# Small humanoid for walking research

**Who needs it and why**
- University gait groups want a small two-legged robot that walks as people do: straight standing knee, heel first, push-off from the toes.
- We build it to order for one group at a time, two a year. Each group changes pieces and repairs it between trials.

**What it must do**
- Land heel first at twice its own weight, and push off with 1.2 times its weight on the toes.
- Crouch at least 35 mm with both soles flat.
- Move its shoulders at least 35 mm sideways while they stay level, and turn the trunk against the step.
- Swing its arms. No head, hands or payload.
- Report body tilt and the load under the front of each foot.

**Limits**
- At most 750 mm tall.
- 3.5 kg, without a battery.
- Runs from the lab's 12 V bench supply, limited to 15 A, by a lead along the floor. The emergency stop is at that supply.
- Drive power can also be cut at the robot, even when it lies on its back, without losing the controller.

**Use**
- Dry indoor lab, flat floor, short trials with rests between.
- A fall onto its back from standing must not break the electronics. The operator catches other falls.

**Cost**
- A middle-priced research tool. Cost matters, but less than quick repair.

**Who makes it**
- A small robotics workshop. One person builds each robot with hand tools.
- Two robots a year cannot pay for moulds or dies.

## Design

## What one step asks of the joints

The brief allows 3.5 kg, but I load the structure with 39 N (4.0 kg), because the drives alone will take most of the allowance. Heel strike is then 78 N and push-off 46.8 N.

The heel meets the floor 55 mm behind the ankle: 78 × 0.055 = 4.3 N m. The toes push 83 mm in front of it: 46.8 × 0.083 = 3.9 N m. A toe joint 52 mm in front of the ankle sees 46.8 × 0.031 = 1.45 N m. Standing on one leg, with the hips 126 mm apart, the hip holds about 39 × 0.063 = 2.5 N m sideways.

## Three sizes of servo

Bus servos bring motor, reducer, position sensor and driver in one case, and every joint can be driven straight from the horn. I compare three Dynamixels: AX-12+ (55 g, 1.5 N m at stall), MX-28 (72 g, 2.5 N m) and MX-64 (126 g, 6 N m).

Twenty-seven MX-64s weigh 3.4 kg, which leaves 0.1 kg for a frame. MX-28s throughout would stall at the ankle. So the ten hip roll, hip pitch, knee and ankle axes get the MX-64. The nine spine, hip yaw and toe axes get the MX-28, and the eight arm axes the AX-12+. Together they weigh 2.35 kg.

Heel strike takes 72% of the ankle's stall torque, push-off 65%, the toe 58% and one-leg standing 42%. Bowing with raised arms asks about 1 N m of the waist, an estimate. A 0.27 kg arm held straight out asks 0.27 × 9.81 × 0.137 = 0.36 N m of 1.5. Steady work should stay near a fifth of stall, so these loads are for seconds and each servo's temperature limit guards them. At 63 rpm, or 378 degrees a second without load, speed does not limit a slow step.

Most joints are forks, with the horn on one side and an idler on the other. Shoulder pitch, arm twist and spine yaw hang on the horn alone.

## A foot that rolls from heel to toe

A one-piece sole would land on its rear edge and leave on its front edge. I split it into heel, midfoot and forefoot. The forefoot is driven, because push-off needs torque. A driven heel would add a 72 g servo to each foot only to absorb a knock, so the heel is sprung.

Two springs of 9.7 N/mm, pressed 2 mm when fitted, push with 39 N, 29 mm behind the hinge. At the strike point, 44 mm behind it, the heel gives way at 39 × 29 / 44 = 26 N. After 10 degrees the springs are 7 mm in, and the heel meets its stop at about 90 N, above the 78 N strike.

The hinge has 3.97 mm stainless pins in reamed 4 mm holes. Rubber soles give grip. Under the forefoot an 8 mm puck stands 0.5 mm proud of the rubber and presses on a film force sensor.

## Hips whose axes meet

Hung one below the other, tail to nose, two MX-64s put 61 mm between roll and pitch axes. Instead the roll servo sits behind the pitch servo and the axes cross at the hip. Waist and chest use the same arrangement. The thighs slant inward by 15 mm, so the ankles are 96 mm apart and the body has less far to move over the standing foot.

The yaw servos lie between two 1.9 mm aluminium plates. Their idlers take no tilting moment, so the yaw bracket must carry the hip's torque round to the horn. At 6 N m its 28 mm wide web sees 6000 / (28 × 3.04² / 6) = 139 MPa, with an estimated 165 MPa at the bracket's worst place, against a yield of 193 MPa. At 2.28 mm it would see 247 MPa and bend. Printed resin, which breaks at 50 to 60 MPa, is out at this thickness.

The 2.28 mm hip fork gets a 4.76 mm doubler under its web. Twisting stiffness goes with thickness cubed, so for equal width the doubler is nine times as stiff as the web.

## A spine that keeps the shoulders level

One waist joint can lean the trunk, but the shoulders tilt with it. Two pitch-and-roll pairs 126 mm apart can lean opposite ways: 126 × sin 20° = 43 mm of sideways shift with level shoulders. A yaw servo between them turns the trunk 45 degrees each way.

## Resin for shape, sheet for strength

The frames need servo seats, nut pockets, cable windows and curved outlines, and two sets a year cannot carry moulds. Resin printing makes each as one piece. It asks for walls of about 3 mm, openings through which hollows drain, and reaming where pins run. Cradle cheeks are pocketed to 2 mm where the load is low.

The thin brackets are 5052-H32 aluminium, laser-cut and bent; the doubler is finished on the mill. Sheet for the whole frame would need many more brackets and joints.

## Fifteen amperes for twenty-seven motors

All servos stalled would draw 8 × 1.5 + 9 × 1.4 + 10 × 4.1 = 65.6 A, so the controller must limit torque. My budget for pushing off adds up to 14.5 A.

A servo plug carries 3 A, and the pushing leg's trunk alone needs 5 A. Each leg therefore gets a trunk on a 15 A connector, to a fuse board behind the thigh with six fused leads. The main board behind the waist has nine more fused sockets and the sensor inputs; the controller module is not drawn. The tilt sensor hangs in a cage under the pelvis.

Leads run in free loops outside the frame, with ties near the joints. Most plug in at both ends and are quick to replace; those soldered to the thigh's board or glued to the forefoot are not. Some are pushed aside by the links; any loop that chafes or gets pinched must be moved.

## Falling on its back

The main board stands where a backward fall would land, so an aluminium hoop reaches past it with a 32 mm foam pad. I take the fall as 8 J: stopped in 16 mm, that is 500 N on average. The pad's face is 132 mm behind the hip line and the board's rearmost plugs are at 98 mm, which leaves 18 mm after that crush. The leads' loops stand out further and get pressed in. A rocker switch in the hoop's side cuts the servos only; the logic is fed ahead of it.

## Building and repair

Nuts go into servo slots and printed pockets first. Then come the pelvis sandwich with cage and hoop, the yaw brackets and hip forks, each leg from the foot up, the spine, the chest and the arms. Leads are plugged into the servos on the way; the board and the ties come last. A leg comes off at its hip fork's screws once its leads are unplugged. The frames are screwed together; soles and sensor guards are glued.

## Check against the brief

- **Height:** met, 652 mm of 750.
- **Mass:** missed, about 4.1 kg against 3.5 kg, of which the leads are an estimated 0.1 kg. That makes the loads above 3% low. The hoop, hip doublers and thick yaw brackets are part of the price. The brief asks only that the arms swing, so a rigid arm, a 12 g strip of aluminium, must replace the jointed one with its three servos on each shoulder pitch horn: 4.1 − 2 × 0.26 = 3.6 kg. That gives up the elbows and the sideways reach, and lighter arms balance the step less, so the step has to be worked out again with them. The brief asks for no bow either, and the spine's two pitch servos weigh 0.14 kg. Without them 0.04 kg would be left for the catching strap, the undrawn controller module and stiffer yaw brackets, but their cases carry the roll servos, so the frames that take their place have to be worked out. The finished robot must be weighed.
- **Heel strike and push-off:** the servos' stall torque covers both; strength and heat are to be tested.
- **Straight-knee, heel-to-toe walking:** the joints allow it; to be tested.
- **Crouch:** met, 88 × (1 − cos 45°) + 148 × (1 − cos 24.9°) = 39.5 mm against 35, with the ankle at 45 degrees.
- **Level shoulder shift and trunk turn:** met, 43 mm against 35, and 45 degrees each way.
- **Arm swing:** met, 120 degrees each way at the shoulder.
- **Tilt and forefoot load:** sensors fitted; to be calibrated.
- **Supply:** 14.5 A of 15 A by budget; to be tested. The floor lead's 16 AWG wires lose about 0.4 V a metre at that current, so its length and the torque that remains have to be worked out. The emergency stop at the supply isn't in the model.
- **Power cut at the robot:** switch fitted, with the logic fed ahead of it; to be tested.
- **Backward fall:** to be drop-tested. A dented pad must be renewed.
- **Hand-tool building, no moulds:** met for assembly; the bought mouldings are catalogue parts.
- **Quick repair:** not shown. Exchanging a servo has to be timed, the soldered leads need plugs, and the plugs glued to the forefoot need clips instead.
- **Cost:** not costed; parts and hours have to be priced before release.

Weak spots remain. There are no brakes, so the robot folds without power. Whoever catches it can get fingers between the closing links, so the pelvis must get a strap that is held above the shoulders in every trial; on the chest it would hang the legs from the spine yaw's horn. Still to be worked out are a fixing from which the robot hangs upright, and the strap's way up past the leads behind the back and past shoulders that shift and turn. Then the fixing has to be tested with a falling robot. On one leg the yaw bracket twists an estimated 0.9 degrees, and its idler would touch the servo at about 1.04. Push-off makes that 1.2 × 0.9 = 1.08, so the bracket must be made stiffer before release. The chest's roll fork twists an estimated 3.4 degrees at stall; its twist in a step has to be worked out, and its web thickened if the shoulders tilt. The hip group and the knee-and-ankle group depend on the controller to share 6 A each, which is still to be programmed.

The model that follows still has the jointed arms, the spine's two pitch servos and the yaw brackets that twist too far, and no strap. All four changes hold up its release: the strap because hands are at risk, the brackets because their idlers would touch the servos at push-off, the arms and the spine because the robot is over your weight limit without them.

design.py (build123d, millimetres) builds the pieces and their assembly, and ends with product, the parts list, where each made piece names the folder of its shop programs. Part 1 of 4:

FILE: design.py
"""A printed servo humanoid: 27 driven axes and two sprung heels. +x is the robot's left, -y its front."""

import math
from collections import defaultdict
from typing import NamedTuple

from build123d import *


# ---------------------------------------------------------------- skeleton
ANKLE_ROLL_Z, ANKLE_Z, KNEE_Z, HIP_Z, PELVIS_Z = 46, 90, 178, 326, 380
WAIST_Z, CHEST_Z, SHOULDER_PITCH_Z, SHOULDER_Z = 460, 586, 622, 615
HIP_X, KNEE_INSET, SHOULDER_SERVO_X, SHOULDER_X = 63, 15, 81.5, 138
TOE_Y, TOE_Z = -52, 22
HEEL_Y, HEEL_Z, HEEL_SWING = 11, 10, 10  # hinge of the sprung heel
TWIST_DROP, UPPER_ARM, FOREARM = 47, 113, 113
SIDES = {"left": 1, "right": -1}
TOE_OUT = {"left": 8, "right": 0}  # stance, degrees
ARM_IN = {"left": 2, "right": 1.5}

# ---------------------------------------------------------------- walls, fits and fasteners
WALL = 3
FIT = 0.1  # each side, between a fork and the faces that it is screwed to
ROOM = 0.3  # each side, round a servo's raised covers
LEAD_IN = 0.5
SKIN = 0.8  # the thinnest resin that is left standing
PILOT_PLAY = 0.2  # each side of a horn's boss, and over it
IDLER_SCREW_ROOM = (6.4, 1.2)  # across and deep: a fork's room for an idler's centre screw
CLEAR = {2: 2.2, 2.5: 2.7, 3: 3.2}
PAN_HEAD = {2: (4, 1.6), 2.5: (5, 2.1), 3: (5.6, 2.4)}  # ISO 7045: across, high
NUT = {2: (4, 1.6), 2.5: (5, 2)}  # ISO 4032: across flats, high
NUT_PLAY, NUT_GRIP = 0.1, 0.02  # across flats: loose in a printed pocket, where a drop of glue keeps the nut; tight in a moulded one
SCREW_LENGTHS = {2: (5, 6, 8, 10, 12), 2.5: (5, 6, 8, 10, 14, 16, 25), 3: (6, 10)}
CROSS, SQUARE = (0, 90, 180, 270), (45, 135, 225, 315)  # screws of a horn, degrees
UPPER_FIVE = (0, 45, 90, 135, 180)
EIGHT = CROSS + SQUARE


class Servo(NamedTuple):
    """A Robotis Dynamixel: the output axis is z with the horn on +z, and the case reaches toward -y.

    Case, horn and hole patterns have their nominal sizes; covers, sockets and the horn's thickness are estimates.
    """

    name: str
    width: float
    length: float
    nose: float  # axis to the near end
    corner: float
    flange: float  # middle to the screw flanges
    cover: float  # middle to the raised covers
    cover_half: float
    cover_end: float
    horn: float  # middle to the faces of horn and idler
    horn_d: float
    circle: float
    ring: tuple
    horn_screw: float
    screw: float
    row_x: float
    rows: tuple
    end_x: float
    end_y: float
    socket_y: float
    grams: int
    stall: float  # N m at 12 V
    rpm: int
    amps: float
    boss: tuple = ()  # across and high: the hub that stands proud of the horn's face, round its sunk centre screw

    def pair(self, *rows):
        """The flange holes of these rows, both sides; "end" is the pair at the far end."""
        return [(s * self.end_x, self.end_y) if r == "end" else (s * self.row_x, self.rows[r]) for r in rows for s in (1, -1)]

    @property
    def holes(self):
        return self.pair(*range(len(self.rows)), "end")

    @property
    def tail(self):
        return self.length - self.nose

    @property
    def jaw(self):
        """Middle to the inner face of a fork on horn and idler."""
        return self.horn + FIT

    @property
    def grip(self):
        """Middle to the inner face of a cheek on the flanges."""
        return self.flange + FIT

    @property
    def boss_room(self):
        """Width and depth of the groove that takes the horn's boss."""
        return self.boss[0] + 2 * PILOT_PLAY, self.boss[1] + PILOT_PLAY


AX12 = Servo("AX-12", width=32, length=50, nose=11.5, corner=4, flange=16, cover=19, cover_half=10, cover_end=-33.5, horn=21, horn_d=22,
             circle=16, ring=CROSS, horn_screw=2, screw=2, row_x=13.5, rows=(-6.5, -14.5, -22.5, -30.5), end_x=8, end_y=-36, socket_y=-17,
             grams=55, stall=1.5, rpm=59, amps=1.5)
MX28 = Servo("MX-28", width=35.6, length=50.6, nose=11.5, corner=6, flange=15.5, cover=17.75, cover_half=11.5, cover_end=-33, horn=21, horn_d=22,
             circle=16, ring=EIGHT, horn_screw=2, screw=2.5, row_x=15, rows=(4, -13, -30), end_x=8.5, end_y=-36.3, socket_y=-24,
             grams=72, stall=2.5, rpm=55, amps=1.4, boss=(8, 2))  # Robotis HN07-N101 horn
MX64 = Servo("MX-64", width=40.2, length=61.1, nose=13, corner=6, flange=17, cover=20.5, cover_half=13.5, cover_end=-42, horn=23.5, horn_d=28,
             circle=22, ring=EIGHT, horn_screw=2.5, screw=2.5, row_x=17.3, rows=(4, -18, -40), end_x=11, end_y=-45.3, socket_y=-30,
             grams=126, stall=6, rpm=63, amps=4.1, boss=(10, 2))  # Robotis HN05-N102 horn
FLANGE_T, SIDE_INSET, HORN_GAP, SHAFT_D, SHAFT_DEPTH, CENTRE_DEPTH = 3.5, 0.8, 0.2, 8, 6, 7
NUT_WALL, FLANGE_HOLE, CASE_SEAM, CASE_LID = 2, 6.5, 0.4, 8  # from a flange's face: to its nuts, to the end of its holes; the seams of the three-part case
SOCKET_PANEL, VENTS, VENT_PITCH, VENT = (17, 0.4), 5, 3.5, (7, 2.5, 1.8)  # the sunk panel round an MX's socket: wide, deep; the slots over the far corners of an MX-64
AX_NOSE_HALF, AX_NOSE_END, AX_SOCKET_X, AX_SOCKET_DEPTH, AX_SCREW_SINK = 12, -2.5, 5.1, 5, 1
IDLER_HUB_D, IDLER_SEAT = 10, 1.5
BUSH_D, BUSH_RIM_D, BUSH_RIM = 8, 11, 1
PIN_PITCH, PLUG_T, PLUG_L, PLUG_PROUD, PLUG_KEY = 2.5, 4.8, 9, 1.5, 0.6  # Molex SPOX 5264
BUS_PINS = (PIN_PITCH, 0, -PIN_PITCH)  # x of pins 1, 2 and 3 (ground, 12 V, data) in any bus plug or socket, its key at -y
SOCKET_WALL, SOCKET_H, SOCKET_FLOOR, PLUG_GRIP = 0.6, 6, 1.5, 0.02  # a plug is this much wider than its socket, each side
XT30_W, XT30_T, XT30_H, XT30_PITCH, XT30_NOSE, XT30_HOLE = 10.2, 5.2, 9, 5, 5, 1.8  # Amass XT30
ROCKER_BEZEL, ROCKER_DEPTH, ROCKER_BARB, ROCKER_KEY = (21, 15, 2), 11, 0.5, (16.6, 10, 3)
FASTON, FASTON_PITCH, RECEPTACLE = (0.8, 4.8, 6), 7, (3.5, 7, 14)  # 4.8 mm blade terminals and their insulated receptacles
BUTTON_HEAD, BUTTON_KEY, BUTTON_LENGTH = (5.7, 1.65), 2, 6  # ISO 7380 M3
WAVE_WASHER, PLAIN_WASHER = (2.2, 5, 0.5), (2.7, 6, 0.5)  # DIN 137 M2, which flattens to 0.3, and ISO 7089 M2.5: bore, across, high
CLINCH_BODY, CLINCH_SHANK = (6.3, 1.5), 0.9
IMU_CHIP, HEADER_PIN, IMU_SOCKET_Y = (4, 4, 1), 0.6, 4
PUCK_D, FOOT_TAPER = 8, 0.85  # a self-adhesive rubber foot

# ---------------------------------------------------------------- aluminium
SHEET, THICK, THICK_BEND, THIN, THIN_BEND = 1.9, 2.28, 2.5, 1.52, 1.6  # pelvis plates; hip forks; idler plates and skid
PELVIS_HALF_X, PELVIS_HALF_Y, PELVIS_CORNER = 72, 18.5, 2
BRACKET_HALF, BRACKET_REACH = 14, 38  # at full toe-in the hip lead passes between the web and the pelvis plate
BRACKET_T, BRACKET_BEND = 3.04, 4  # the yaw bracket takes the hip's roll and pitch torque past the idler to the horn
BRACKET_END_R, BRACKET_SHOULDER = 12, 11  # its legs narrow round the screws
FORK_HALF, FORK_SHOULDER, FORK_FRONT_END, FORK_CORNER, FORK_REAR_R = 18.5, 5, 5.5, 4, 15
FORK_RISE = PELVIS_Z - MX28.jaw - BRACKET_T - HIP_Z
DOUBLER_T, DOUBLER_HALF, DOUBLER_WAIST, DOUBLER_END, DOUBLER_SCREW = 4.76, 12, 10, 62, (8, 57)  # under the fork's web
DOUBLER_SPOT_D, DOUBLER_SINK = 5.3, 0.8  # spot faces for the washers of the yaw idler's screws
FORK_WINDOWS = (32.5, 40, 27, 5), (-17.5, 9, 22, 4)  # in the web, from the yaw axis; long, wide, corners
IDLER_PLATE_UP, IDLER_PLATE_DOWN, IDLER_PLATE_STAND, IDLER_PLATE_EAR = 11, 13.5, 6.5, 4
CLINCH_HOLE, IDLER_PLATE_HOLE = 4.2, (9.5, 10)

# ---------------------------------------------------------------- crossed servo pairs and their cradles
COUPLER_T, COUPLER_SINK, COUPLER_UP, COUPLER_EAR = 6.5, 2.6, 9, 3.2
WIRE_WAY, WIRE_WAY_DEPTH = 10.4, 3.4


class Cradle(NamedTuple):
    """A U frame on horn and idler, hanging from the pitch axis."""

    servo: Servo
    cheek: float
    half: float  # over the thick lower cheeks
    step: float  # axis down to where they thicken
    drop: float  # axis to the underside
    wall_top: float
    front: float
    rear: float
    hub_d: float
    hub: float
    pocket: tuple  # in the cheeks' inner faces, inside the rib
    scallop: tuple = ()  # corners of a hollow in the cheeks' rear edge


FLOOR, CRADLE_RIB = 4, 5
ROLL_CHEEK, ROLL_HALF, ROLL_WEB_Z, ROLL_WEB, ROLL_R, ROLL_SHOULDER, ROLL_ROUND, ROLL_HUB_D, ROLL_HUB = 3.5, 18, 21, 3.5, 12, 16, 6, 11, 2
ROLL_FRONT_END, WAIST_FORK_FOOT, CHEST_FORK_FOOT, ROLL_SLOT = 4.5, 14, 11.5, (13, 2.5)
ROLL_STRAP, ROLL_STRAP_RUN, WAIST_STRAP_FROM, CHEST_STRAP_FROM = 5.5, 6, 26, 19  # the web's rear part takes the roll horn's torque and is thickened underneath
YAW_MOUNT_T, YAW_MOUNT_END = 5.5, 4.5
SPINE_YAW_Z = WAIST_Z + ROLL_WEB_Z + ROLL_WEB + YAW_MOUNT_T + MX28.flange
WAIST_CRADLE = Cradle(MX28, cheek=3.5, half=26, step=15, drop=56.5, wall_top=44, front=-20, rear=14, hub_d=11, hub=5, pocket=(-1.5, -34, 19, 28))
CHEST_CRADLE = WAIST_CRADLE._replace(half=26.5, step=37, drop=CHEST_Z - SPINE_YAW_Z - MX28.horn, hub=0, pocket=(-1.5, -34, 17, 28))
HIP_SCALLOP = ((2, -53), (2, -39))  # the roll servo's lead lies here when the leg swings back
HIP_CRADLE = Cradle(MX64, cheek=3.5, half=29, step=15, drop=66, wall_top=46.5, front=-26, rear=9, hub_d=14, hub=6, pocket=(-10.5, -41, 15, 32), scallop=HIP_SCALLOP)
TONGUE_HALF_X, TONGUE_HALF_Y, TONGUE_HOLE_PITCH = 19, 14, 11
TENON_HALF, TENON_H, TENON_FRONT, TENON_REAR, TENON_PITCH, TENON_NUT, TENON_PLAY = 16.5, 7, -19, 2, 11, 2.5, 0.05
REAR_LIP, REAR_LIP_HALF = 5, 26.5  # it reaches under both cheeks
HIP_FLOOR_RELIEF = 5.5  # the floor's rear edge passes under the roll servo

# ---------------------------------------------------------------- pelvis
BLOCK_HALF, BLOCK_WINDOW_HALF, BLOCK_WINDOW_UP, BLOCK_SCREW_X, BLOCK_SCREW_Y, BLOCK_NUT = 23.5, 14, 9, 10, 9, 1.5
BLOCK_SIDE_WINDOW, BLOCK_SHAFT = 9, (11, 28)
CAGE_HALF_X, CAGE_HALF_Y, CAGE_H, CAGE_EAR_X, CAGE_EAR_Y, CAGE_WINDOW, CAGE_POST = 20, 16, 24, 30, 12, 13, 4
IMU_HALF_X, IMU_HALF_Y, IMU_T, IMU_SCREW_X, IMU_SCREW_Y, IMU_PINS, IMU_STAND = 15.5, 12, 1.6, 12.5, -9, 7, 2.5
BOARD_W, BOARD_H, BOARD_T, BOARD_CORNER, BOARD_HOLE_X, BOARD_HOLE_Y = 70, 66, 1.6, 3, 31, 29
BOARD_Y, BOARD_Z = 78, 435  # behind the waist
CARRIER_STAND, CARRIER_BAR, CARRIER_SCREW_X, CARRIER_SCREW_Z, CARRIER_NUT, CARRIER_WINDOW = 4, 7, 19, 9, 3.5, 36
CARRIER_THICK, CARRIER_GUSSET, CARRIER_KNEE = 4.5, (12, 15), (42, 5)  # behind their knee the ribs pass over the stop switch
SKID_Y, SKID_NOSE, SKID_SPLAY, SKID_LEG, SKID_BAND = 100, 15, 28, 90, 15  # the nose's place and half width, the legs' angle and length, half the band's height
SKID_FLANGE, SKID_FLANGE_FROM, SKID_EAR, SKID_WINDOW = 9, 16, 3.2, (67, 32, 20, 7)  # the window: along the leg; long, high, corners
SKID_PAD = (26, 30, 32)  # expanded polypropylene, 80 g/l: it takes the 8 J of a backward fall in 16 mm, at 650 N at most
CLAMP_ALONG, CLAMP, CLAMP_SCREW, CLAMP_GROOVE = 28, (22, 10, 5), 6.5, (6, 2.2)  # the tether's grip, on the skid's left leg
SWITCH_ALONG, SWITCH_HOLE = 34, (19, 12.7)  # rocker cut-out 19 x 12.7, in the skid's right leg
BUS_FEEDS, BUS_PITCH, BUS_Y = ("left leg", "left shoulder", "left elbow", "chest", "waist", "spine yaw", "right elbow", "right shoulder", "right leg"), 7.5, -6.3
BUS_SOCKETS, BUS_TURN = {feed: ((k - (len(BUS_FEEDS) - 1) / 2) * BUS_PITCH, BUS_Y) for k, feed in enumerate(BUS_FEEDS)}, 90
SOLE_SOCKETS, IMU_SOCKET = {"left": (-28, 5), "right": (28, 5)}, (-15, 5)
POWER_SOCKETS, TRUNK_SOCKETS = {"supply": (-17, -27), "stop": (17, -27)}, {"left trunk": (-27, -19), "right trunk": (27, -19)}
WEIGHT, HEEL_STRIKE_Y = 39, 55  # newtons; where the heel meets the floor
VOLTS, SUPPLY_AMPS, PLUG_AMPS = 12, 15, 3
LARGE_FUSE, SMALL_FUSE = 2, 1.5  # amperes that a feed's resettable fuse holds; it surely trips at 3.5 where it feeds an MX-64, and at 3 elsewhere
FEED_AMPS = {"left leg": 2, "left trunk": 5, "right leg": 1, "right trunk": 1.5, "left shoulder": 1, "left elbow": 0.5, "right shoulder": 1, "right elbow": 0.5,
             "waist": 1, "spine yaw": 0.5, "chest": 0.5}  # pushing off with the left foot

# ---------------------------------------------------------------- chest, from the chest axes
CHEST_HALF_X, CHEST_HALF_Y, CHEST_LOW, CHEST_TOP, CHEST_NOTCH = 39, 24, 12.5, 62, 23
CHEST_WINDOW_HALF, CHEST_WINDOW_TOP = 17.5, 54
WING_SCREW_X, WING_SCREW_Z, WING_TAB_T, WING_TAB_X, WING_TAB_Z = 29, (35, 50), 4.5, 24, (29, 54)
WING_TIP, WING_LAND, WING_CURVE = 93, 1.2, ((46, 46), (51, 41), (62, 38.5))
SIDE_FRAME_HALF, SIDE_FRAME_SCREW, SIDE_FRAME_Z = 13, 8, (AX12.rows[0] + AX12.rows[1]) / 2
NECK_HALF, NECK_BAR, NECK_SCREW_X, NECK_SCREW_Z, NECK_BAND_T, NECK_EAR_R = 31, 7, 23, 58.5, 5, 3.5
NUT_FLOOR = 2.5

# ---------------------------------------------------------------- arm
ARM_LUG_R, ARM_BASE, ARM_CENTRE_HOLE = 11.5, 4.5, 8.2
SHOULDER_FORK_TOP, SHOULDER_FORK_FLAT, SHOULDER_FORK_LOW, SHOULDER_WINDOW = 27, 7, -5, (-17.5, 8.5, 5, 10)
CLEVIS_HALF, CLEVIS_TOP, CLEVIS_BASE = 17, -19.5, ARM_BASE - TWIST_DROP
UPPER_ARM_IN, UPPER_ARM_OUT, UPPER_ARM_BOX = -12, 42, -46
UPPER_ARM_WAIST, UPPER_ARM_BEND, UPPER_ARM_END = (17, -60), 10, 12.5
UPPER_ARM_WINDOWS = (((-5, -11), (36, -11), (36, -32), (-5, -32)), ((-7, -46), (27, -46), (13, -54), (-7, -54)), ((-7, -62), (10, -62), (7, -80), (-7, -80)))
UPPER_ARM_POST, UPPER_ARM_COVER_X = 13, 3
ELBOW_REACH, ELBOW_HALF, ELBOW_BASE, ELBOW_SCREW, ELBOW_NOTCH, ELBOW_HOLE = 26.5, 13, 3.5, 8, (10, 5), (8.5, 17)
FOREARM_ROOT, FOREARM_TIP, FOREARM_POST, FOREARM_WINDOW = -47, 12.5, 5, (-53, -105)

# ---------------------------------------------------------------- leg, from the knee axis; +x is outward
THIGH_LOW, THIGH_CREASE, THIGH_TOP_HALF, THIGH_FLARE = 10, 45, 26.5, ((20.1, 22), (28, 48))
THIGH_TOP = HIP_Z - KNEE_Z - HIP_CRADLE.drop - TENON_H
THIGH_FRONT, THIGH_TOP_FRONT, THIGH_TOP_REAR, THIGH_WALL = -23.5, -21, 15, 4
THIGH_WINDOW, KNEE_WINDOW = ((-2, 53), (16, 53), (22, 67), (3, 67)), (24, 18)
THIGH_SIDE_WINDOW = (-3, 61, 18, 13)
HUB_W, HUB_H, HUB_CORNER, HUB_AT, HUB_STAND, HUB_NUT = 50, 20, 2, (9, 62), 2.5, 2  # the leg's fuse board on the back of the thigh
HUB_SCREW_X, HUB_TIE_X, HUB_WIRE_HOLE, HUB_TRUNK_HOLE = 17.5, 22.5, 1, 1.6
HUB_TRUNK, HUB_SOCKET = (-12, 0), (-5, 0)  # the hip lead's socket is on the underside, and reaches into the thigh
HUB_LEADS = {"knee": (15.5, 6), "ankle": (9.5, 6), "roll": (15.5, -6), "roll power": (9.5, -6), "toe": (1.5, 0)}  # three holes each
SHIN_CHEEK, SHIN_HUB_D, SHIN_HUB, SHIN_FRONT, SHIN_REAR, SHIN_WALL_TOP, SHIN_SHELF, SHIN_SHELF_REAR, SHIN_SEAT = 3.5, 14, 5, -21, 9, -12.5, -22, -8, -14
SHIN_FLOOR, SHIN_FLOOR_REAR, SHIN_GUSSET = 6, 2, 3  # the floor's rear edge slopes, to pass the thigh at full bend
SHIN_SLOT = (10, 1.5)
SHIN_TAB_T, SHIN_EAR, SHIN_EAR_CORNER = 5.5, -52.5, 3  # the tabs reach past the next row of holes
ANKLE_CHEEK, ANKLE_FLOOR_TOP, ANKLE_LIP_T, ANKLE_NOTCH, ANKLE_GUSSET = 5.5, -20, 5.5, (9, 8), (2.5, 5)

# ---------------------------------------------------------------- left foot, from the floor under the ankle
PAD, SOLE_TOP, PAD_INSET, UPRIGHT, SPOT_FACE, SEAM = 1.5, 5, 1, 4, 0.5, 1
FOREFOOT_PAD = 1  # thinner than the others, so that the forefoot stands on its sensor's puck
KEEL_T, KEEL_TOP = 4, 20
MIDFOOT_FRONT, MIDFOOT_REAR, MIDFOOT_IN, MIDFOOT_OUT = -MX64.jaw - UPRIGHT, 6, -26, 72
MIDFOOT_RIB, MIDFOOT_RIB_H = ((25, -20), (49, -13), (33, 4), (25, 4)), 3
RAIL_OUT, RAIL_IN, RAIL_TOP, RAIL_PEAK, TOE_CHEEK_Z = 15, -25, 14, 38, (13.5, 57)  # the outer rail stands inside the sweep of the roll servo's lower plug
FOREFOOT = ((MIDFOOT_IN, MIDFOOT_FRONT - SEAM), (MIDFOOT_IN, -81), (-14, -92), (28, -90), (76, -63), (76, MIDFOOT_FRONT - SEAM))
FOOT_CORNER, TOE_CHEEK, TOE_LUG_FOOT, RIM_H, TOE_CAP = 8, 3.5, (-66, -31), 3.5, (26, -83)
TOE_STEP, TOE_BOSS, TOE_BOSS_TOP, TOE_EAR = 0.8, ((66, -61), (76, -61), (76, -38), (66, -33)), 10, (-50, 8, 6)
HEEL_FRONT = MIDFOOT_REAR + SEAM / 2
HEEL = ((MIDFOOT_IN, HEEL_FRONT), (69, HEEL_FRONT), (56, 27), (22, 62), (-16, 62), (-27, 28))
HEEL_LUG, HEEL_LUG_R, HEEL_PLAY, HEEL_PIN_HEAD = 5, 5, 0.3, (5.8, 1.5)
HEEL_HOLE, HEEL_PIN_D, HEEL_BUSH, BUSH_GRIP = 4, 3.97, (4.04, 5.5, 4), 0.03  # reamed holes; a plain bush 4 x 5.5 x 4, its bore as pressed in
REST_Y, REST_BOSS_D, REST_NUT_Z, REST_SCREW, REST_SPACER = 51, 9, 7, 25, (2.7, 4, 18)  # the heel's rest stop: a washer, screwed down on a spacer, that hangs on the springs' seat
HEEL_BED, HEEL_BED_TOP = ((-21.7, 30), (16, 30), (16, 49), (-16, 49), (-21.7, 38)), 8  # the springs stand on it
CLIP_GROOVE, CLIP_D, CLIP_T, PIN_TAIL = 3.2, 7, 0.6, 1.2  # DIN 6799
SPRING_X, SPRING_Y, SPRING_D, SPRING_WIRE, SPRING_COILS, SPRING_FITTED, SPRING_FREE = 8, 40, 13, 1.6, 4, 18, 20
SPIGOT_D, SPIGOT_H, SPRING_SEAT, SPRING_GUSSET = 9, 2.5, 5, (5, 7)
SENSOR_AT, SENSOR_TURN, SENSOR_T, SENSOR_W, SENSOR_D, SENSOR_NECK, SENSOR_TAIL, SENSOR_BEND = (7, -77), 20, 0.3, 5, 12, 10, 26, 4
SENSOR_PIN, FILM_PLUG = 6, (9, 5, 2.5)
SENSOR_CLAMP, SENSOR_CLAMP_H = ((-12, -82), (6, -82), (6, -77), (-6, -77), (-6, -73), (7, -73), (7, -67), (-4, -67), (-4, -70), (-12, -70)), 3.5
TIE_LOOP, TIE_WIRE, TIE_TWIST = (12, 7), 1, 8
KNEE_TIE = (-18.5, SHIN_FRONT + WALL + TIE_WIRE, SHIN_WALL_TOP - 3.5)
CALF_TIE = (MX64.jaw + 3, 5.5, -23)
HUB_TIE_Y = TIE_LOOP[1] + 2 * FIT  # the two outer ties go through one hole each and round the hub's edge
CHEST_TIE, ARM_EYE = (33, CHEST_HALF_Y - WALL - TIE_WIRE, CHEST_LOW + TIE_LOOP[1] / 2 - TIE_WIRE), (22, -42, 3.5)  # for the elbow feed
ANKLE_TIE = (-MX64.end_y, NUT_WALL + TIE_WIRE - TIE_LOOP[1] / 2 - MX64.flange, ANKLE_ROLL_Z + MX64.end_x)  # through a spare flange hole of the roll servo

# ---------------------------------------------------------------- pockets and windows that save weight where the load is low: middle and size in their plane
POCKET_CORNER, CHEEK_POCKET_DEPTH = 2, 1.5
PELVIS_WINDOW, CAGE_FLOOR_WINDOW, TONGUE_WINDOW = (0, 0, 11, 22), (0, 0, 17, 20), (0, -0.5, 13, 23)
YAW_MOUNT_WINDOW, WAIST_WEB_WINDOW = (0, 13, 21, 34), (0, 12, 26, 26)
CHEST_FLOOR_WINDOW, CHEST_SIDE_WINDOW = (0, -3, 18, 20), (28.5, 0, 15, 40)
COUPLER_WINDOW, HIP_COUPLER_WINDOW, WING_WINDOW = (0, -5, 15, 17), (0, -7.5, 24, 25), (0, 31, 28, 28)
SHOULDER_BASE_WINDOW, ARM_SHELF_WINDOW, ARM_END_POCKET = (15, 6, 6, 16), (1, 0, 14, 24), (0, 0, 9, 32)
FOREARM_ROOT_WINDOW, FOREARM_TIP_POCKET = (0, 0, 24, 27), (0, 0, 17, 17)
HIP_FLOOR_WINDOW, TENON_POCKET, BULKHEAD_WINDOW, SHIN_FLOOR_POCKET = (0, -8.5, 26, 12), (KNEE_INSET, -8.5, 27, 9), (0, -2, 20, 24), (0, -6, 26, 14)
ANKLE_BLOCK_POCKET, UPRIGHT_WINDOW = (-21, 0, 10, 24), (0, 22.5, 18, 13)
FOREFOOT_WINDOW, MIDFOOT_WINDOW, HEEL_POCKET = (0, -47, 28, 24), (-5, -11, 13, 20), (33, 23, 26, 16)  # the rubber soles are open under them

X, Y, Z = Vector(1, 0, 0), Vector(0, 1, 0), Vector(0, 0, 1)
HERE = Location()
UP = (Align.CENTER, Align.CENTER, Align.MIN)
DOWN = (Align.CENTER, Align.CENTER, Align.MAX)
CUT = Mode.SUBTRACT


# ================================================================ places
def pose(at, horn, tail):
    """Where a servo lies: its middle on the output axis, the way its horn looks, the way its case reaches."""
    return Plane(at, x_dir=horn.cross(tail), z_dir=horn).location


def seat(at, out, corners=None):
    """Where a screw's head bears; z points out of the work, x toward the corners of its nut."""
    return Plane(at, x_dir=corners or (Y if abs(out.X) > 0.9 else X), z_dir=out).location


def facing(side):
    """Turns +z toward a servo's horn (1) or idler (-1)."""
    return Rot(0, 0 if side > 0 else 180, 0)


def ring(servo, angles):
    return [(servo.circle / 2 * math.cos(math.radians(a)), servo.circle / 2 * math.sin(math.radians(a))) for a in angles]


def horn_seats(servo, place, side, grip, angles):
    return [place * Pos(x, y, side * (servo.horn + grip)) * facing(side) for x, y in ring(servo, angles)]


def flange_seats(servo, place, side, grip, holes):
    return [place * Pos(x, y, side * (servo.flange + grip)) * facing(side) for x, y in holes]


def flange_nut(servo, side, hole):
    """The seat of a flange hole; its +x looks out through the mouth of the nut's slot."""
    x, y = hole
    return seat((x, y, side * servo.flange), side * Z, -Y if y == servo.end_y else X * math.copysign(1, x))


def nut_places(seats, grip):
    return [s * Pos(0, 0, -grip) * Rot(180, 0, 0) for s in seats]


def roll_y(servo):
    """The middle of the roll servo, behind the pitch servo of a crossed pair."""
    return servo.width / 2 + FIT + COUPLER_T + servo.flange


def roll_pose(servo):
    return pose((0, roll_y(servo), 0), Y, -Z)


def idler_plate_y(servo):
    """The outer face of the idler plate, in front of the pitch servo."""
    return -(servo.row_x + IDLER_PLATE_STAND + THIN)


def roll_jaws(servo):
    """The inner faces of the fork that grips a crossed pair: on the front idler, on the roll horn."""
    return idler_plate_y(servo) - (MX28.horn - MX28.cover) - FIT, roll_y(servo) + servo.jaw


def socket_place(servo, side):
    """A plug's place in one of a servo's two sockets; its wires leave along +z."""
    if servo is AX12:
        return Pos(side * AX_SOCKET_X, servo.socket_y, AX_SOCKET_DEPTH - servo.cover) * Rot(0, 180, 0)
    return Plane((side * (servo.width / 2 + PLUG_PROUD - PLUG_T / 2), servo.socket_y, PLUG_L / 2), x_dir=side * Y, z_dir=-Z).location


def hub_place(s):
    """The underside of the leg hub, which lies along the sloping back of the thigh; its +x is outward."""
    low, high = Vector(0, MX64.width / 2, MX64.tail + ROOM + WALL), Vector(0, THIGH_TOP_REAR, THIGH_TOP)
    out = (high - low).cross(X).normalized()
    return Plane(low + (high - low) * ((HUB_AT[1] - low.Z) / (high.Z - low.Z)) + X * s * HUB_AT[0] + out * HUB_STAND, x_dir=s * X, z_dir=out).location


def hub_holes(x, y, wires=3, pitch=PIN_PITCH):
    """A soldered lead's holes, ground first. In the two outer rows ground lies toward the middle."""
    return [(x, y + math.copysign(pitch, y) * (k - (wires - 1) / 2)) for k in range(wires)]


def on_skid(s, along, inward=0):
    """A place on the outer face of the skid's left (1) or right leg; x runs from the nose toward the pelvis, z outward."""
    splay = math.radians(SKID_SPLAY)
    leg = Plane((s * SKID_NOSE, SKID_Y, 0), x_dir=(s * math.sin(splay), -math.cos(splay), 0), z_dir=(s * math.cos(splay), math.sin(splay), 0))
    return leg.location * Pos(along, 0, -inward)


def plug_width(pins):
    return (pins - 1) * PIN_PITCH + PLUG_T


PITCH = pose((0, 0, 0), X, -Z)  # a pitch servo that hangs from its axis
RAISED = pose((0, 0, 0), X, Z)  # one that stands on it
HANGING = pose((0, 0, 0), -Y, -Z)  # an arm servo, horn in front
SPINE_YAW = pose((0, 0, 0), Z, Y)
TWIST = pose((0, 0, -AX12.horn), Z, X)
ANKLE_ROLL = pose((0, 0, ANKLE_ROLL_Z - ANKLE_Z), -Y, X)
SHIN_SERVO = pose((0, 0, ANKLE_Z - KNEE_Z), X, Z)
TOE_SERVO = pose((0, TOE_Y, TOE_Z), X, Z)
YAW_SERVOS = {s: pose((s * HIP_X, 0, 0), Z, -s * X) for s in (1, -1)}
SENSOR = Pos(*SENSOR_AT, 0) * Rot(0, 0, SENSOR_TURN)
PLATE_FACE = MX28.flange + SHEET
IMU_Z = -CAGE_H + WALL + IMU_STAND
CARRIER_BACK = BOARD_Y - CARRIER_STAND

DOUBLER_HOLES = [(DOUBLER_SCREW[1], s * DOUBLER_SCREW[0]) for s in (1, -1)]
BLOCK_HOLES = [(i * BLOCK_SCREW_X, j * BLOCK_SCREW_Y) for i in (1, -1) for j in (1, -1)]
WAIST_SEATS = [seat((x, y, WAIST_Z - PELVIS_Z - WAIST_CRADLE.drop + FLOOR), Z, Y) for x, y in BLOCK_HOLES]
WAIST_GRIP = WAIST_SEATS[0].position.Z - MX28.flange + BLOCK_NUT
KEEL_SEATS = [seat((x, y, -PLATE_FACE), -Z, Y) for x, y in BLOCK_HOLES]
KEEL_GRIP = SHEET + 2 * BLOCK_NUT
CARRIER_SEATS = {i: [seat((i * CARRIER_SCREW_X, PELVIS_HALF_Y + WALL, k * CARRIER_SCREW_Z), Y, i * X) for k in (1, -1)] for i in (1, -1)}
BOARD_SEATS = [seat((i * BOARD_HOLE_X, BOARD_Y + BOARD_T, BOARD_Z - PELVIS_Z + j * BOARD_HOLE_Y), Y) for i in (1, -1) for j in (1, -1)]
BOARD_GRIP = BOARD_T + CARRIER_STAND + WALL - NUT[2.5][1]
SKID_HOLES = [(HIP_X + y, MX28.row_x) for y in MX28.rows[1:]]
SWITCH, CLAMP_PLACE = on_skid(-1, SWITCH_ALONG), on_skid(1, CLAMP_ALONG)
CLAMP_HOLES = [CLAMP_PLACE * Pos(s * CLAMP_SCREW, 0, 0) for s in (1, -1)]
IMU_SEATS = [seat((s * IMU_SCREW_X, IMU_SCREW_Y, IMU_Z + IMU_T), Z) for s in (1, -1)]
IMU_MOUTH = seat((0, IMU_SOCKET_Y, IMU_T + PLUG_T / 2 + SOCKET_WALL), Y)
IMU_GRIP = IMU_T + IMU_STAND + WALL - NUT[2][1]
WING_SEATS = {j: [seat((WING_SCREW_X, j * CHEST_HALF_Y, z), j * Y) for z in WING_SCREW_Z] for j in (1, -1)}
WING_GRIP = WALL + FIT + NUT_FLOOR
FRAME_Z = SHOULDER_PITCH_Z - CHEST_Z + SIDE_FRAME_Z
FRAME_SEATS = {j: [seat((i * SIDE_FRAME_SCREW, j * CHEST_HALF_Y, k * SIDE_FRAME_SCREW), j * Y) for i in (1, -1) for k in (1, -1)] for j in (1, -1)}
NECK_SEATS = {j: [seat((i * NECK_SCREW_X, j * (CHEST_HALF_Y + FIT + WALL), NECK_SCREW_Z), j * Y) for i in (1, -1)] for j in (1, -1)}
NECK_GRIP = WALL + FIT + NUT_FLOOR
ELBOW_SEATS = [seat((i * ELBOW_SCREW, j * ELBOW_SCREW, ELBOW_REACH - ELBOW_BASE), -Z) for i in (1, -1) for j in (1, -1)]
ELBOW_GRIP = ELBOW_BASE + NUT_FLOOR
LIPS = {-1: (TENON_FRONT, WALL, TENON_HALF), 1: (TENON_REAR, REAR_LIP, REAR_LIP_HALF)}
TENON_SEATS = {j: [seat((i * TENON_PITCH, y + j * thick, -HIP_CRADLE.drop - TENON_H / 2), j * Y, Z) for i in (1, 0, -1)] for j, (y, thick, _) in LIPS.items()}
TENON_GRIP = {j: thick + TENON_PLAY + TENON_NUT for j, (_, thick, _) in LIPS.items()}
HUB_SEATS = [seat((i * HUB_SCREW_X, 0, BOARD_T), Z, Y) for i in (1, -1)]
HUB_GRIP = BOARD_T + HUB_STAND + HUB_NUT
HUB_MOUTH = Pos(*HUB_SOCKET, 0) * Rot(180, 0, 0)
HUB_SOCKET_PINS = [tuple((HUB_MOUTH * Pos(x, 0, 0)).position)[:2] for x in BUS_PINS]
HIP_ON_KNEE = Pos(KNEE_INSET, 0, HIP_Z - KNEE_Z)
ANKLE_LIP_HOLES = [(x, y) for x, y in MX64.pair(0, 1) if (ANKLE_ROLL * Pos(x, y)).position.Z > ANKLE_ROLL.position.Z]
PIN_GRIP = WALL + 2 * HEEL_PLAY + HEEL_LUG + KEEL_T
RAILS = {1: RAIL_OUT, -1: RAIL_IN}
HEEL_LUGS = [x - i * (WALL + HEEL_PLAY + HEEL_LUG / 2) for i, x in RAILS.items()]
REST_SEAT, REST_NUT = seat((0, REST_Y, HEEL_BED_TOP + SPRING_FITTED + WALL), Z), seat((0, REST_Y, REST_NUT_Z), Z)
REST_FOOT = REST_SEAT * Pos(0, 0, -REST_SPACER[2])
TAIL_Z = SOLE_TOP + FILM_PLUG[2] / 2
FILM_END = Pos(SENSOR_TAIL + 2 * SEAM, 0, TAIL_Z)


# ================================================================ features
def front(y):
    """A sketch plane across y: x to the right, z up. Extrusions go toward -y."""
    return Plane.XZ.offset(-y)


def side_at(x):
    """A sketch plane across x: y to the right, z up. Extrusions go toward +x."""
    return Plane.YZ.offset(x)


def outline(*corners):
    """A face through these corners, looking along +z."""
    face = Face(Wire.make_polygon(corners))
    return face if face.normal_at().Z > 0 else Face(Wire.make_polygon(corners[::-1]))


def lug(radius, *corners, centre=(0, 0)):
    """A face with a round end about the centre, joined by tangents to the corners, which run anticlockwise."""
    centre, corners = Vector(centre), [Vector(c) for c in corners]
    way = lambda p, hand: math.atan2(p.Y - centre.Y, p.X - centre.X) + hand * math.acos(radius / (p - centre).length)
    start = way(corners[-1], 1)
    span = (way(corners[0], -1) - start) % math.tau
    arc = [centre + Vector(math.cos(start + k * span / 2), math.sin(start + k * span / 2)) * radius for k in range(3)]
    path = [arc[2], *corners, arc[0]]
    return Face(Wire([Edge.make_three_point_arc(*arc), *(Edge.make_line(a, b) for a, b in zip(path, path[1:]))]))


def tab(radius, *corners):
    """A face through these corners, of which the first two are rounded."""
    face = outline(*corners)
    return face.fillet_2d(radius, [face.vertices().sort_by_distance(c)[0] for c in corners[:2]])


def slab(x0, x1, y0, y1, z0, z1, mode=Mode.ADD):
    with Locations(((x0 + x1) / 2, (y0 + y1) / 2, (z0 + z1) / 2)):
        Box(abs(x1 - x0), abs(y1 - y0), abs(z1 - z0), mode=mode)


def bores(seats, d, depth):
    with Locations(*seats):
        Cylinder(d / 2, depth, align=DOWN, mode=CUT)


def pocket(plane, window, depth):
    """A pocket with round corners, cut along the plane's normal."""
    with BuildSketch(plane) as shape:
        with Locations(window[:2]):
            RectangleRounded(*window[2:], min(POCKET_CORNER, min(window[2:]) / 3))
    extrude(shape.sketch, depth, dir=plane.z_dir, mode=CUT)


def counterbores(seats, screw, height):
    with Locations(*seats):
        Cylinder(PAN_HEAD[screw][0] / 2 + ROOM, height, align=UP, mode=CUT)


def nut_pockets(seats, screw, grip, depth, play=NUT_PLAY):
    hexagon = Face(Wire.make_polygon([Vector((NUT[screw][0] + play) / math.sqrt(3), 0).rotate(Axis.Z, 60 * k) for k in range(6)]))
    extrude([place * hexagon for place in nut_places(seats, grip)], depth, mode=CUT)


def nut_slots(seats, screw, grip, reach, play=NUT_PLAY):
    """Slots that take a nut edgeways, open along each seat's +x."""
    flats, high = NUT[screw]
    with Locations(*(place * Pos(-flats / math.sqrt(3) - NUT_PLAY, 0, 0) for place in nut_places(seats, grip))):
        Box(reach, flats + play, high + NUT_PLAY, align=(Align.MIN, Align.CENTER, Align.MIN), mode=CUT)


def horn_cheek(shape, servo, thick, mouth, hub_d=0, hub=0, sink=0, groove=None):
    """A fork's cheek on z = 0: lead-in round its inner face, the horn's screw ring, and a groove that guides the horn's boss in from the angle mouth."""
    with BuildPart() as cheek:
        extrude(shape, thick)
        chamfer(cheek.faces().sort_by(Axis.Z)[0].edges(), LEAD_IN)
        if hub:
            Cylinder(hub_d / 2, thick + hub, align=UP)
            chamfer(cheek.faces().sort_by(Axis.Z)[-1].edges(), LEAD_IN)
        with BuildSketch():
            with Locations(*ring(servo, servo.ring)):
                Circle(CLEAR[servo.horn_screw] / 2)
        extrude(amount=thick, mode=CUT)
        if sink:
            counterbores([Pos(x, y, thick - sink) for x, y in ring(servo, servo.ring)], servo.horn_screw, sink)
        if mouth is None:
            Cylinder(ARM_CENTRE_HOLE / 2, thick, align=UP, mode=CUT)
        else:
            (width, depth), beside, hole = groove or servo.boss_room, ring(servo, SQUARE)[0][0], CLEAR[servo.horn_screw]
            with BuildSketch(Plane.XY.rotated((0, 0, mouth))):
                with Locations((servo.horn_d / 2, 0)):
                    SlotCenterToCenter(servo.horn_d, width)
                if beside - (hole + width) / 2 < SKIN:  # the two holes beside the groove open into it
                    with Locations((beside, 0)):
                        Rectangle(hole, 2 * beside)
            extrude(amount=depth, mode=CUT)
    return cheek.part


def cover_room(servo, place, reach=0):
    """Clears a servo's raised covers, open toward its nose."""
    half = servo.cover_half + ROOM
    with Locations(place * Pos(0, servo.cover_end - ROOM, 0)):
        Box(2 * half, servo.length + reach, 2 * (servo.cover + ROOM + reach), align=(Align.CENTER, Align.MIN, Align.CENTER), mode=CUT)


def cover_outline(servo, room=0):
    with BuildSketch() as cover:
        with Locations((0, servo.nose - SIDE_INSET + room)):
            RectangleRounded(2 * (servo.cover_half + room), servo.nose - SIDE_INSET - servo.cover_end + 2 * room, servo.corner * 0.75 + room, align=(Align.CENTER, Align.MAX))
    return cover.sketch


def channel(x0, x1, z, thick, radius):
    """The section of a bent U up to the ends of its bends: outer faces at x0, x1 and z, legs rising along +z."""
    with BuildSketch(Plane.XZ) as section:
        with Locations(((x0 + x1) / 2, z)):
            RectangleRounded(x1 - x0, 4 * (radius + thick), radius + thick, align=(Align.CENTER, Align.MIN))
        with Locations(((x0 + x1) / 2, z + thick)):
            RectangleRounded(x1 - x0 - 2 * thick, 4 * radius + 2 * thick, radius, align=(Align.CENTER, Align.MIN), mode=CUT)
        with Locations(((x0 + x1) / 2, z)):
            Rectangle(x1 - x0, radius + thick, align=(Align.CENTER, Align.MIN), mode=Mode.INTERSECT)
    return section.sketch


def sheet_leg(shape, servo, without=(), slot=False):
    """An aluminium leg with a horn's screw ring, less the holes at these angles, and a slot for its boss, open toward +y, or a hole for an idler's screw."""
    with BuildSketch() as leg:
        add(shape)
        with Locations(*ring(servo, [a for a in EIGHT if a not in without])):
            Circle(CLEAR[servo.horn_screw] / 2, mode=CUT)
        if slot:
            with Locations((0, servo.horn_d / 2)):
                SlotCenterToCenter(servo.horn_d, servo.boss_room[0], rotation=90, mode=CUT)
        else:
            Circle(IDLER_SCREW_ROOM[0] / 2, mode=CUT)
    return leg.sketch


# ================================================================ pelvis
def make_pelvis_plate():
    """Lies on the flanges of both hip yaw servos; one above, one below."""
    with BuildPart() as plate:
        with BuildSketch():
            RectangleRounded(2 * PELVIS_HALF_X, 2 * PELVIS_HALF_Y, PELVIS_CORNER)
            with Locations((PELVIS_HALF_X, 0), (-PELVIS_HALF_X, 0)):
                RectangleRounded(2 * (PELVIS_HALF_X - HIP_X - MX28.cover_end + ROOM), 2 * (MX28.cover_half + ROOM), PELVIS_CORNER, mode=CUT)
            with Locations(*[(s * (HIP_X + y), x) for s in (1, -1) for x, y in MX28.holes], *BLOCK_HOLES):
                Circle(CLEAR[2.5] / 2, mode=CUT)
        extrude(amount=SHEET)
        pocket(Plane.XY, PELVIS_WINDOW, SHEET)
    return plate.part


def make_pelvis_block():
    with BuildPart() as block:
        Box(2 * BLOCK_HALF, 2 * PELVIS_HALF_Y, 2 * MX28.flange)
        chamfer(block.edges().filter_by(Axis.Z), LEAD_IN)
        Box(2 * BLOCK_WINDOW_HALF, 2 * PELVIS_HALF_Y, 2 * BLOCK_WINDOW_UP, mode=CUT)
        for s in (1, -1):
            slab(s * BLOCK_WINDOW_HALF, s * BLOCK_HALF, -BLOCK_SIDE_WINDOW, BLOCK_SIDE_WINDOW, WALL - MX28.flange, MX28.flange - WALL, CUT)
        Box(*BLOCK_SHAFT, 2 * MX28.flange, mode=CUT)
        bores(WAIST_SEATS, CLEAR[2.5], WAIST_Z - PELVIS_Z)
        nut_pockets(WAIST_SEATS, 2.5, WAIST_GRIP, BLOCK_WINDOW_UP)
        nut_pockets(KEEL_SEATS, 2.5, KEEL_GRIP, BLOCK_WINDOW_UP)
        for seats in CARRIER_SEATS.values():  # for the board carrier
            bores(seats, CLEAR[2.5], WALL + PELVIS_HALF_Y)
            nut_slots(seats, 2.5, WALL + CARRIER_NUT, BLOCK_WINDOW_HALF)
    return block.part


def make_sensor_cage():
    """Hangs under the lower pelvis plate (z = 0) and carries the inertial sensor."""
    with BuildPart() as cage:
        Box(2 * CAGE_HALF_X, 2 * CAGE_HALF_Y, CAGE_H, align=DOWN)
        fillet(cage.edges().filter_by(Axis.Y).group_by(Axis.Z)[0], WALL / 2)
        Box(2 * CAGE_EAR_X, 2 * CAGE_EAR_Y, WALL, align=DOWN)
        Box(2 * (CAGE_HALF_X - WALL), 2 * (CAGE_HALF_Y - WALL), CAGE_H - WALL, align=DOWN, mode=CUT)
        slab(-CAGE_WINDOW, CAGE_WINDOW, -CAGE_HALF_Y, CAGE_HALF_Y, -WALL, IMU_Z - IMU_T, CUT)
        slab(-CAGE_HALF_X, CAGE_HALF_X, CAGE_POST - CAGE_EAR_Y, CAGE_EAR_Y - CAGE_POST, -2 * WALL, IMU_Z, CUT)
        with Locations(*[(s * IMU_SCREW_X, j * IMU_SCREW_Y, WALL - CAGE_H) for s in (1, -1) for j in (1, -1)]):
            Cylinder(WALL, IMU_STAND, align=UP)
        pocket(Plane.XY.offset(-CAGE_H), CAGE_FLOOR_WINDOW, WALL)
        bores(IMU_SEATS, CLEAR[2], CAGE_H)
        nut_pockets(IMU_SEATS, 2, IMU_GRIP, WALL)
        bores([seat((s * (HIP_X + y), x, 0), Z) for s in (1, -1) for x, y in MX28.pair("end")], CLEAR[2.5], WALL)
    return cage.part

def make_board_carrier():
    """Reaches back from the pelvis block, inside the skid, and holds only the bus board: on a bar and two horns, between which a driver reaches the waist."""
    low, high = (BOARD_Z - PELVIS_Z + j * BOARD_HOLE_Y for j in (-1, 1))
    shelf, face, rib = MX28.flange, CARRIER_BACK - WALL, BLOCK_WINDOW_HALF + WALL / 2
    with BuildPart() as carrier:
        slab(0, BLOCK_HALF, PELVIS_HALF_Y, PELVIS_HALF_Y + WALL, WALL - shelf, shelf)
        slab(0, BLOCK_WINDOW_HALF - PILOT_PLAY, PELVIS_HALF_Y - WALL / 2, PELVIS_HALF_Y, PILOT_PLAY - BLOCK_WINDOW_UP, BLOCK_WINDOW_UP - PILOT_PLAY)  # pilot
        slab(0, rib - WALL, 0, face, WALL / 2 - BLOCK_WINDOW_UP, BLOCK_WINDOW_UP - WALL / 2, CUT)
        with BuildSketch(Plane.XY.offset(shelf)):
            add(outline((0, PELVIS_HALF_Y), (rib, PELVIS_HALF_Y), (rib, face), (0, face)))
            with Locations((0, (PELVIS_HALF_Y + face) / 2)):
                RectangleRounded(2 * BLOCK_WINDOW_UP, CARRIER_WINDOW, WALL, mode=CUT)
        extrude(amount=-WALL)
        with BuildSketch(side_at(rib - WALL)):
            add(outline((PELVIS_HALF_Y + WALL, shelf), (PELVIS_HALF_Y + WALL, -BLOCK_WINDOW_UP), CARRIER_KNEE, (face, CARRIER_KNEE[1] + WALL), (face, shelf + CARRIER_GUSSET[1]), (face - CARRIER_GUSSET[0], shelf)))
        extrude(amount=WALL)
        with BuildSketch(front(CARRIER_BACK)):  # the bar
            with Locations((BOARD_HOLE_X, high)):
                Circle(CARRIER_BAR / 2 + 1)
            with Locations((BOARD_HOLE_X / 2, low)):
                SlotCenterToCenter(BOARD_HOLE_X, CARRIER_BAR + 2)
            slant = outline((rib - CARRIER_BAR, shelf - WALL), (rib, shelf - WALL), (rib, low), (BOARD_HOLE_X, high - CARRIER_BAR), (BOARD_HOLE_X, high), (BOARD_HOLE_X - CARRIER_BAR / 2, high), (rib - CARRIER_BAR, low + CARRIER_BAR))
        extrude(amount=WALL)
        extrude(front(face + CARRIER_THICK) * slant, CARRIER_THICK)
        mirror(about=Plane.YZ)
        with Locations(*[s * Pos(0, 0, -BOARD_T) for s in BOARD_SEATS]):
            Cylinder(WALL, CARRIER_STAND, align=DOWN)
        bores(BOARD_SEATS, CLEAR[2.5], 4 * WALL)
        nut_pockets(BOARD_SEATS, 2.5, BOARD_GRIP, WALL)
        bores(CARRIER_SEATS[1] + CARRIER_SEATS[-1], CLEAR[2.5], WALL)
    return carrier.part


def make_skid():
    """A bent hoop behind the pelvis that takes a backward fall past the board. Its legs are channels, whose flanges end in ears on both pelvis plates."""
    spot = lambda along, inward: tuple(on_skid(1, along, inward).position)[:2]
    inside, bend, mitre = PLATE_FACE + FIT, THIN + THIN_BEND, THIN * math.tan(math.radians(90 - SKID_SPLAY) / 2)
    (x, y), root = SKID_HOLES[-1], spot(SKID_LEG, bend)
    ear = (root[0], y - SKID_EAR), (x - SKID_EAR, y - SKID_EAR), (x - SKID_EAR, y + SKID_EAR + 1)
    with BuildPart() as hoop:
        with BuildSketch() as band:
            add(outline((0, SKID_Y), spot(0, 0), spot(SKID_LEG, 0), spot(SKID_LEG, THIN), spot(mitre, THIN), (0, SKID_Y - THIN)))
            for corner, radius in ((spot(0, 0), bend), (spot(mitre, THIN), THIN_BEND)):
                fillet(band.vertices().sort_by_distance((*corner, 0))[0], radius)
        extrude(amount=SKID_BAND, both=True)
        extrude(on_skid(1, SKID_FLANGE_FROM) * Rot(180, 0, 90) * channel(-inside - THIN, inside + THIN, 0, THIN, THIN_BEND), SKID_LEG - SKID_FLANGE_FROM, dir=Plane(on_skid(1, 0)).x_dir)
        with BuildSketch(Plane.XY.offset(inside), Plane.XY.offset(-inside - THIN)) as flange:
            add(outline(spot(SKID_FLANGE_FROM, bend), root, *ear, spot(SKID_LEG - 2 * SKID_FLANGE, SKID_FLANGE), spot(SKID_FLANGE_FROM + WALL, SKID_FLANGE)))
            fillet([flange.vertices().sort_by_distance((*corner, 0))[0] for corner in ear], WALL)
            with Locations(*SKID_HOLES):
                Circle(CLEAR[2.5] / 2, mode=CUT)
        extrude(amount=THIN)
        with BuildSketch(Plane(on_skid(1, SKID_WINDOW[0]))):
            RectangleRounded(*SKID_WINDOW[1:])
        extrude(amount=-THIN, mode=CUT)
        mirror(about=Plane.YZ)
        with Locations(SWITCH):
            Box(*SWITCH_HOLE, THIN, align=DOWN, mode=CUT)
        bores(CLAMP_HOLES, CLINCH_HOLE, THIN)
    return hoop.part


def make_skid_pad():
    """Glued to the skid's nose."""
    with BuildPart() as foam:
        Box(*SKID_PAD, align=UP)
    return foam.part


def make_tether_clamp():
    """Squeezes the two supply wires against the skid."""
    with BuildPart() as clamp:
        Box(*CLAMP, align=UP)
        fillet(clamp.edges().filter_by(Axis.Z), WALL / 2)
        Box(CLAMP_GROOVE[0], CLAMP[1], CLAMP_GROOVE[1], align=UP, mode=CUT)
        with GridLocations(2 * CLAMP_SCREW, 1, 2, 1):
            Hole(CLEAR[3] / 2)
    return clamp.part


def make_bus_board():
    with BuildPart() as board:
        with BuildSketch():
            RectangleRounded(BOARD_W, BOARD_H, BOARD_CORNER)
            with GridLocations(2 * BOARD_HOLE_X, 2 * BOARD_HOLE_Y, 2, 2):
                Circle(CLEAR[2.5] / 2, mode=CUT)
            with Locations(*POWER_SOCKETS.values(), *TRUNK_SOCKETS.values()):
                with GridLocations(XT30_PITCH, 1, 2, 1):
                    Circle(XT30_HOLE / 2, mode=CUT)
        extrude(amount=BOARD_T)
    return board.part


def make_leg_hub():
    """Shares a leg's trunk among six fused leads. The hip's is plugged in; the trunk and the others are soldered, and tied down at the board's ends."""
    with BuildPart() as board:
        with BuildSketch():
            RectangleRounded(HUB_W, HUB_H, HUB_CORNER)
            with GridLocations(2 * HUB_SCREW_X, 1, 2, 1):
                Circle(CLEAR[2] / 2, mode=CUT)
            with GridLocations(2 * HUB_TIE_X, TIE_LOOP[1], 2, 2):
                Circle(CLEAR[2] / 2, mode=CUT)
            with Locations(*hub_holes(*HUB_TRUNK, 2, XT30_PITCH)):
                Circle(HUB_TRUNK_HOLE / 2, mode=CUT)
            with Locations(*[hole for lead in HUB_LEADS.values() for hole in hub_holes(*lead)], *HUB_SOCKET_PINS):
                Circle(HUB_WIRE_HOLE / 2, mode=CUT)
        extrude(amount=BOARD_T)
    return board.part


def make_yaw_bracket():
    """Wraps the end of the pelvis: legs on the yaw servo's horn (+x) and on the whole ring of its idler (-x), web in front (-z)."""
    outer, bend_end = MX28.jaw + BRACKET_T, BRACKET_T + BRACKET_BEND - BRACKET_REACH
    shape = lug(BRACKET_END_R, (-BRACKET_HALF, -BRACKET_SHOULDER), (-BRACKET_HALF, bend_end), (BRACKET_HALF, bend_end), (BRACKET_HALF, -BRACKET_SHOULDER))
    upper_leg, lower_leg = sheet_leg(shape, MX28, (45, 90, 135), slot=True), sheet_leg(shape, MX28)
    with BuildPart() as bracket:
        extrude(channel(-outer, outer, -BRACKET_REACH, BRACKET_T, BRACKET_BEND), BRACKET_HALF, both=True)
        extrude([side_at(-outer) * lower_leg.face(), side_at(MX28.jaw) * upper_leg.face()], BRACKET_T, dir=X)
    return bracket.part


def make_hip_fork():
    """Hangs under the yaw bracket: front leg on the roll idler (-x), rear leg on the roll horn (+x), web at -z."""
    (near, far), bend_end = roll_jaws(MX64), THICK + THICK_BEND - FORK_RISE
    corners = (-FORK_HALF, -FORK_SHOULDER), (-FORK_HALF, bend_end), (FORK_HALF, bend_end), (FORK_HALF, -FORK_SHOULDER)
    front_leg = sheet_leg(tab(FORK_CORNER, (FORK_HALF, FORK_FRONT_END), (-FORK_HALF, FORK_FRONT_END), *corners[1:3]), MX28, (45, 90, 135))
    rear_leg = sheet_leg(lug(FORK_REAR_R, *corners), MX64, (90,), slot=True)
    with BuildPart() as fork:
        extrude(channel(near - THICK, far + THICK, -FORK_RISE, THICK, THICK_BEND), FORK_HALF, both=True)
        extrude([side_at(near - THICK) * front_leg.face(), side_at(far) * rear_leg.face()], THICK, dir=X)
        with BuildSketch(Plane.XY.offset(-FORK_RISE)):
            Circle(IDLER_SCREW_ROOM[0] / 2)
            with Locations(*ring(MX28, EIGHT)):
                Circle(CLEAR[2] / 2)
            with Locations(*DOUBLER_HOLES):
                Circle(CLEAR[2.5] / 2)
            for x, *size in FORK_WINDOWS:
                with Locations((x, 0)):
                    RectangleRounded(*size)
        extrude(amount=THICK, mode=CUT)
    return fork.part


def make_hip_doubler():
    """A thick strap under the fork's web, which takes the roll torque from the rear leg to the yaw idler's eight screws; the origin is on the yaw axis."""
    with BuildPart() as strap:
        with BuildSketch() as shape:
            Circle(DOUBLER_HALF)
            Rectangle(DOUBLER_SCREW[1], 2 * DOUBLER_WAIST, align=(Align.MIN, Align.CENTER))
            with Locations((DOUBLER_SCREW[1], 0)):
                RectangleRounded(2 * (DOUBLER_END - DOUBLER_SCREW[1]), 2 * DOUBLER_HALF + 1, FORK_CORNER)
            fillet([v for v in shape.vertices() if abs(abs(v.Y) - DOUBLER_WAIST) < FIT], FORK_CORNER / 2)
            Circle(IDLER_SCREW_ROOM[0] / 2, mode=CUT)
        extrude(amount=DOUBLER_T)
        seats = [Pos(x, y, DOUBLER_T) for x, y in ring(MX28, EIGHT)]
        bores(seats, CLEAR[2], DOUBLER_T)
        bores(seats, DOUBLER_SPOT_D, DOUBLER_SINK)
        bores([Pos(x, y, DOUBLER_T) for x, y in DOUBLER_HOLES], 2.5, DOUBLER_T)
    return strap.part


# ================================================================ crossed servo pairs
def idler_plate(servo):
    """A shallow U over the front of a pitch servo (web at -z, y down), with the roll idler on its web."""
    web, outer = idler_plate_y(servo), servo.grip + THIN
    bend_end, edge = web + THIN + THIN_BEND, -servo.cover_half - ROOM
    low = -servo.rows[1] + IDLER_PLATE_EAR
    with BuildSketch() as leg:
        Polygon((-IDLER_PLATE_UP, bend_end), (IDLER_PLATE_DOWN, bend_end), (IDLER_PLATE_DOWN, bend_end + THIN), (low, bend_end + THIN), (low, edge), (-IDLER_PLATE_UP, edge), align=None)
        fillet(leg.vertices().group_by(Axis.Y)[-1], THIN)
        with Locations(*[(-y, -servo.row_x) for y in servo.rows[:2]]):
            Circle(CLEAR[servo.screw] / 2, mode=CUT)
    with BuildPart() as plate:
        extrude(Pos(0, -IDLER_PLATE_UP, 0) * channel(-outer, outer, web, THIN, THIN_BEND), IDLER_PLATE_UP + IDLER_PLATE_DOWN, dir=Y)
        extrude([side_at(x) * leg.face() for x in (-outer, servo.grip)], THIN, dir=X)
        bores([seat((0, 0, web), -Z)], CLINCH_HOLE, THIN)
        bores([seat((s * IDLER_PLATE_HOLE[0], IDLER_PLATE_HOLE[1], web), -Z) for s in (1, -1)], CLEAR[2], THIN)
    return plate.part


def make_waist_idler_plate():
    return idler_plate(MX28)


def make_chest_idler_plate():
    return idler_plate(MX28)


def make_hip_idler_plate():
    return idler_plate(MX64)


def coupler_seats(servo):
    return flange_seats(servo, roll_pose(servo), -1, COUPLER_T - COUPLER_SINK, servo.pair(1, "end"))
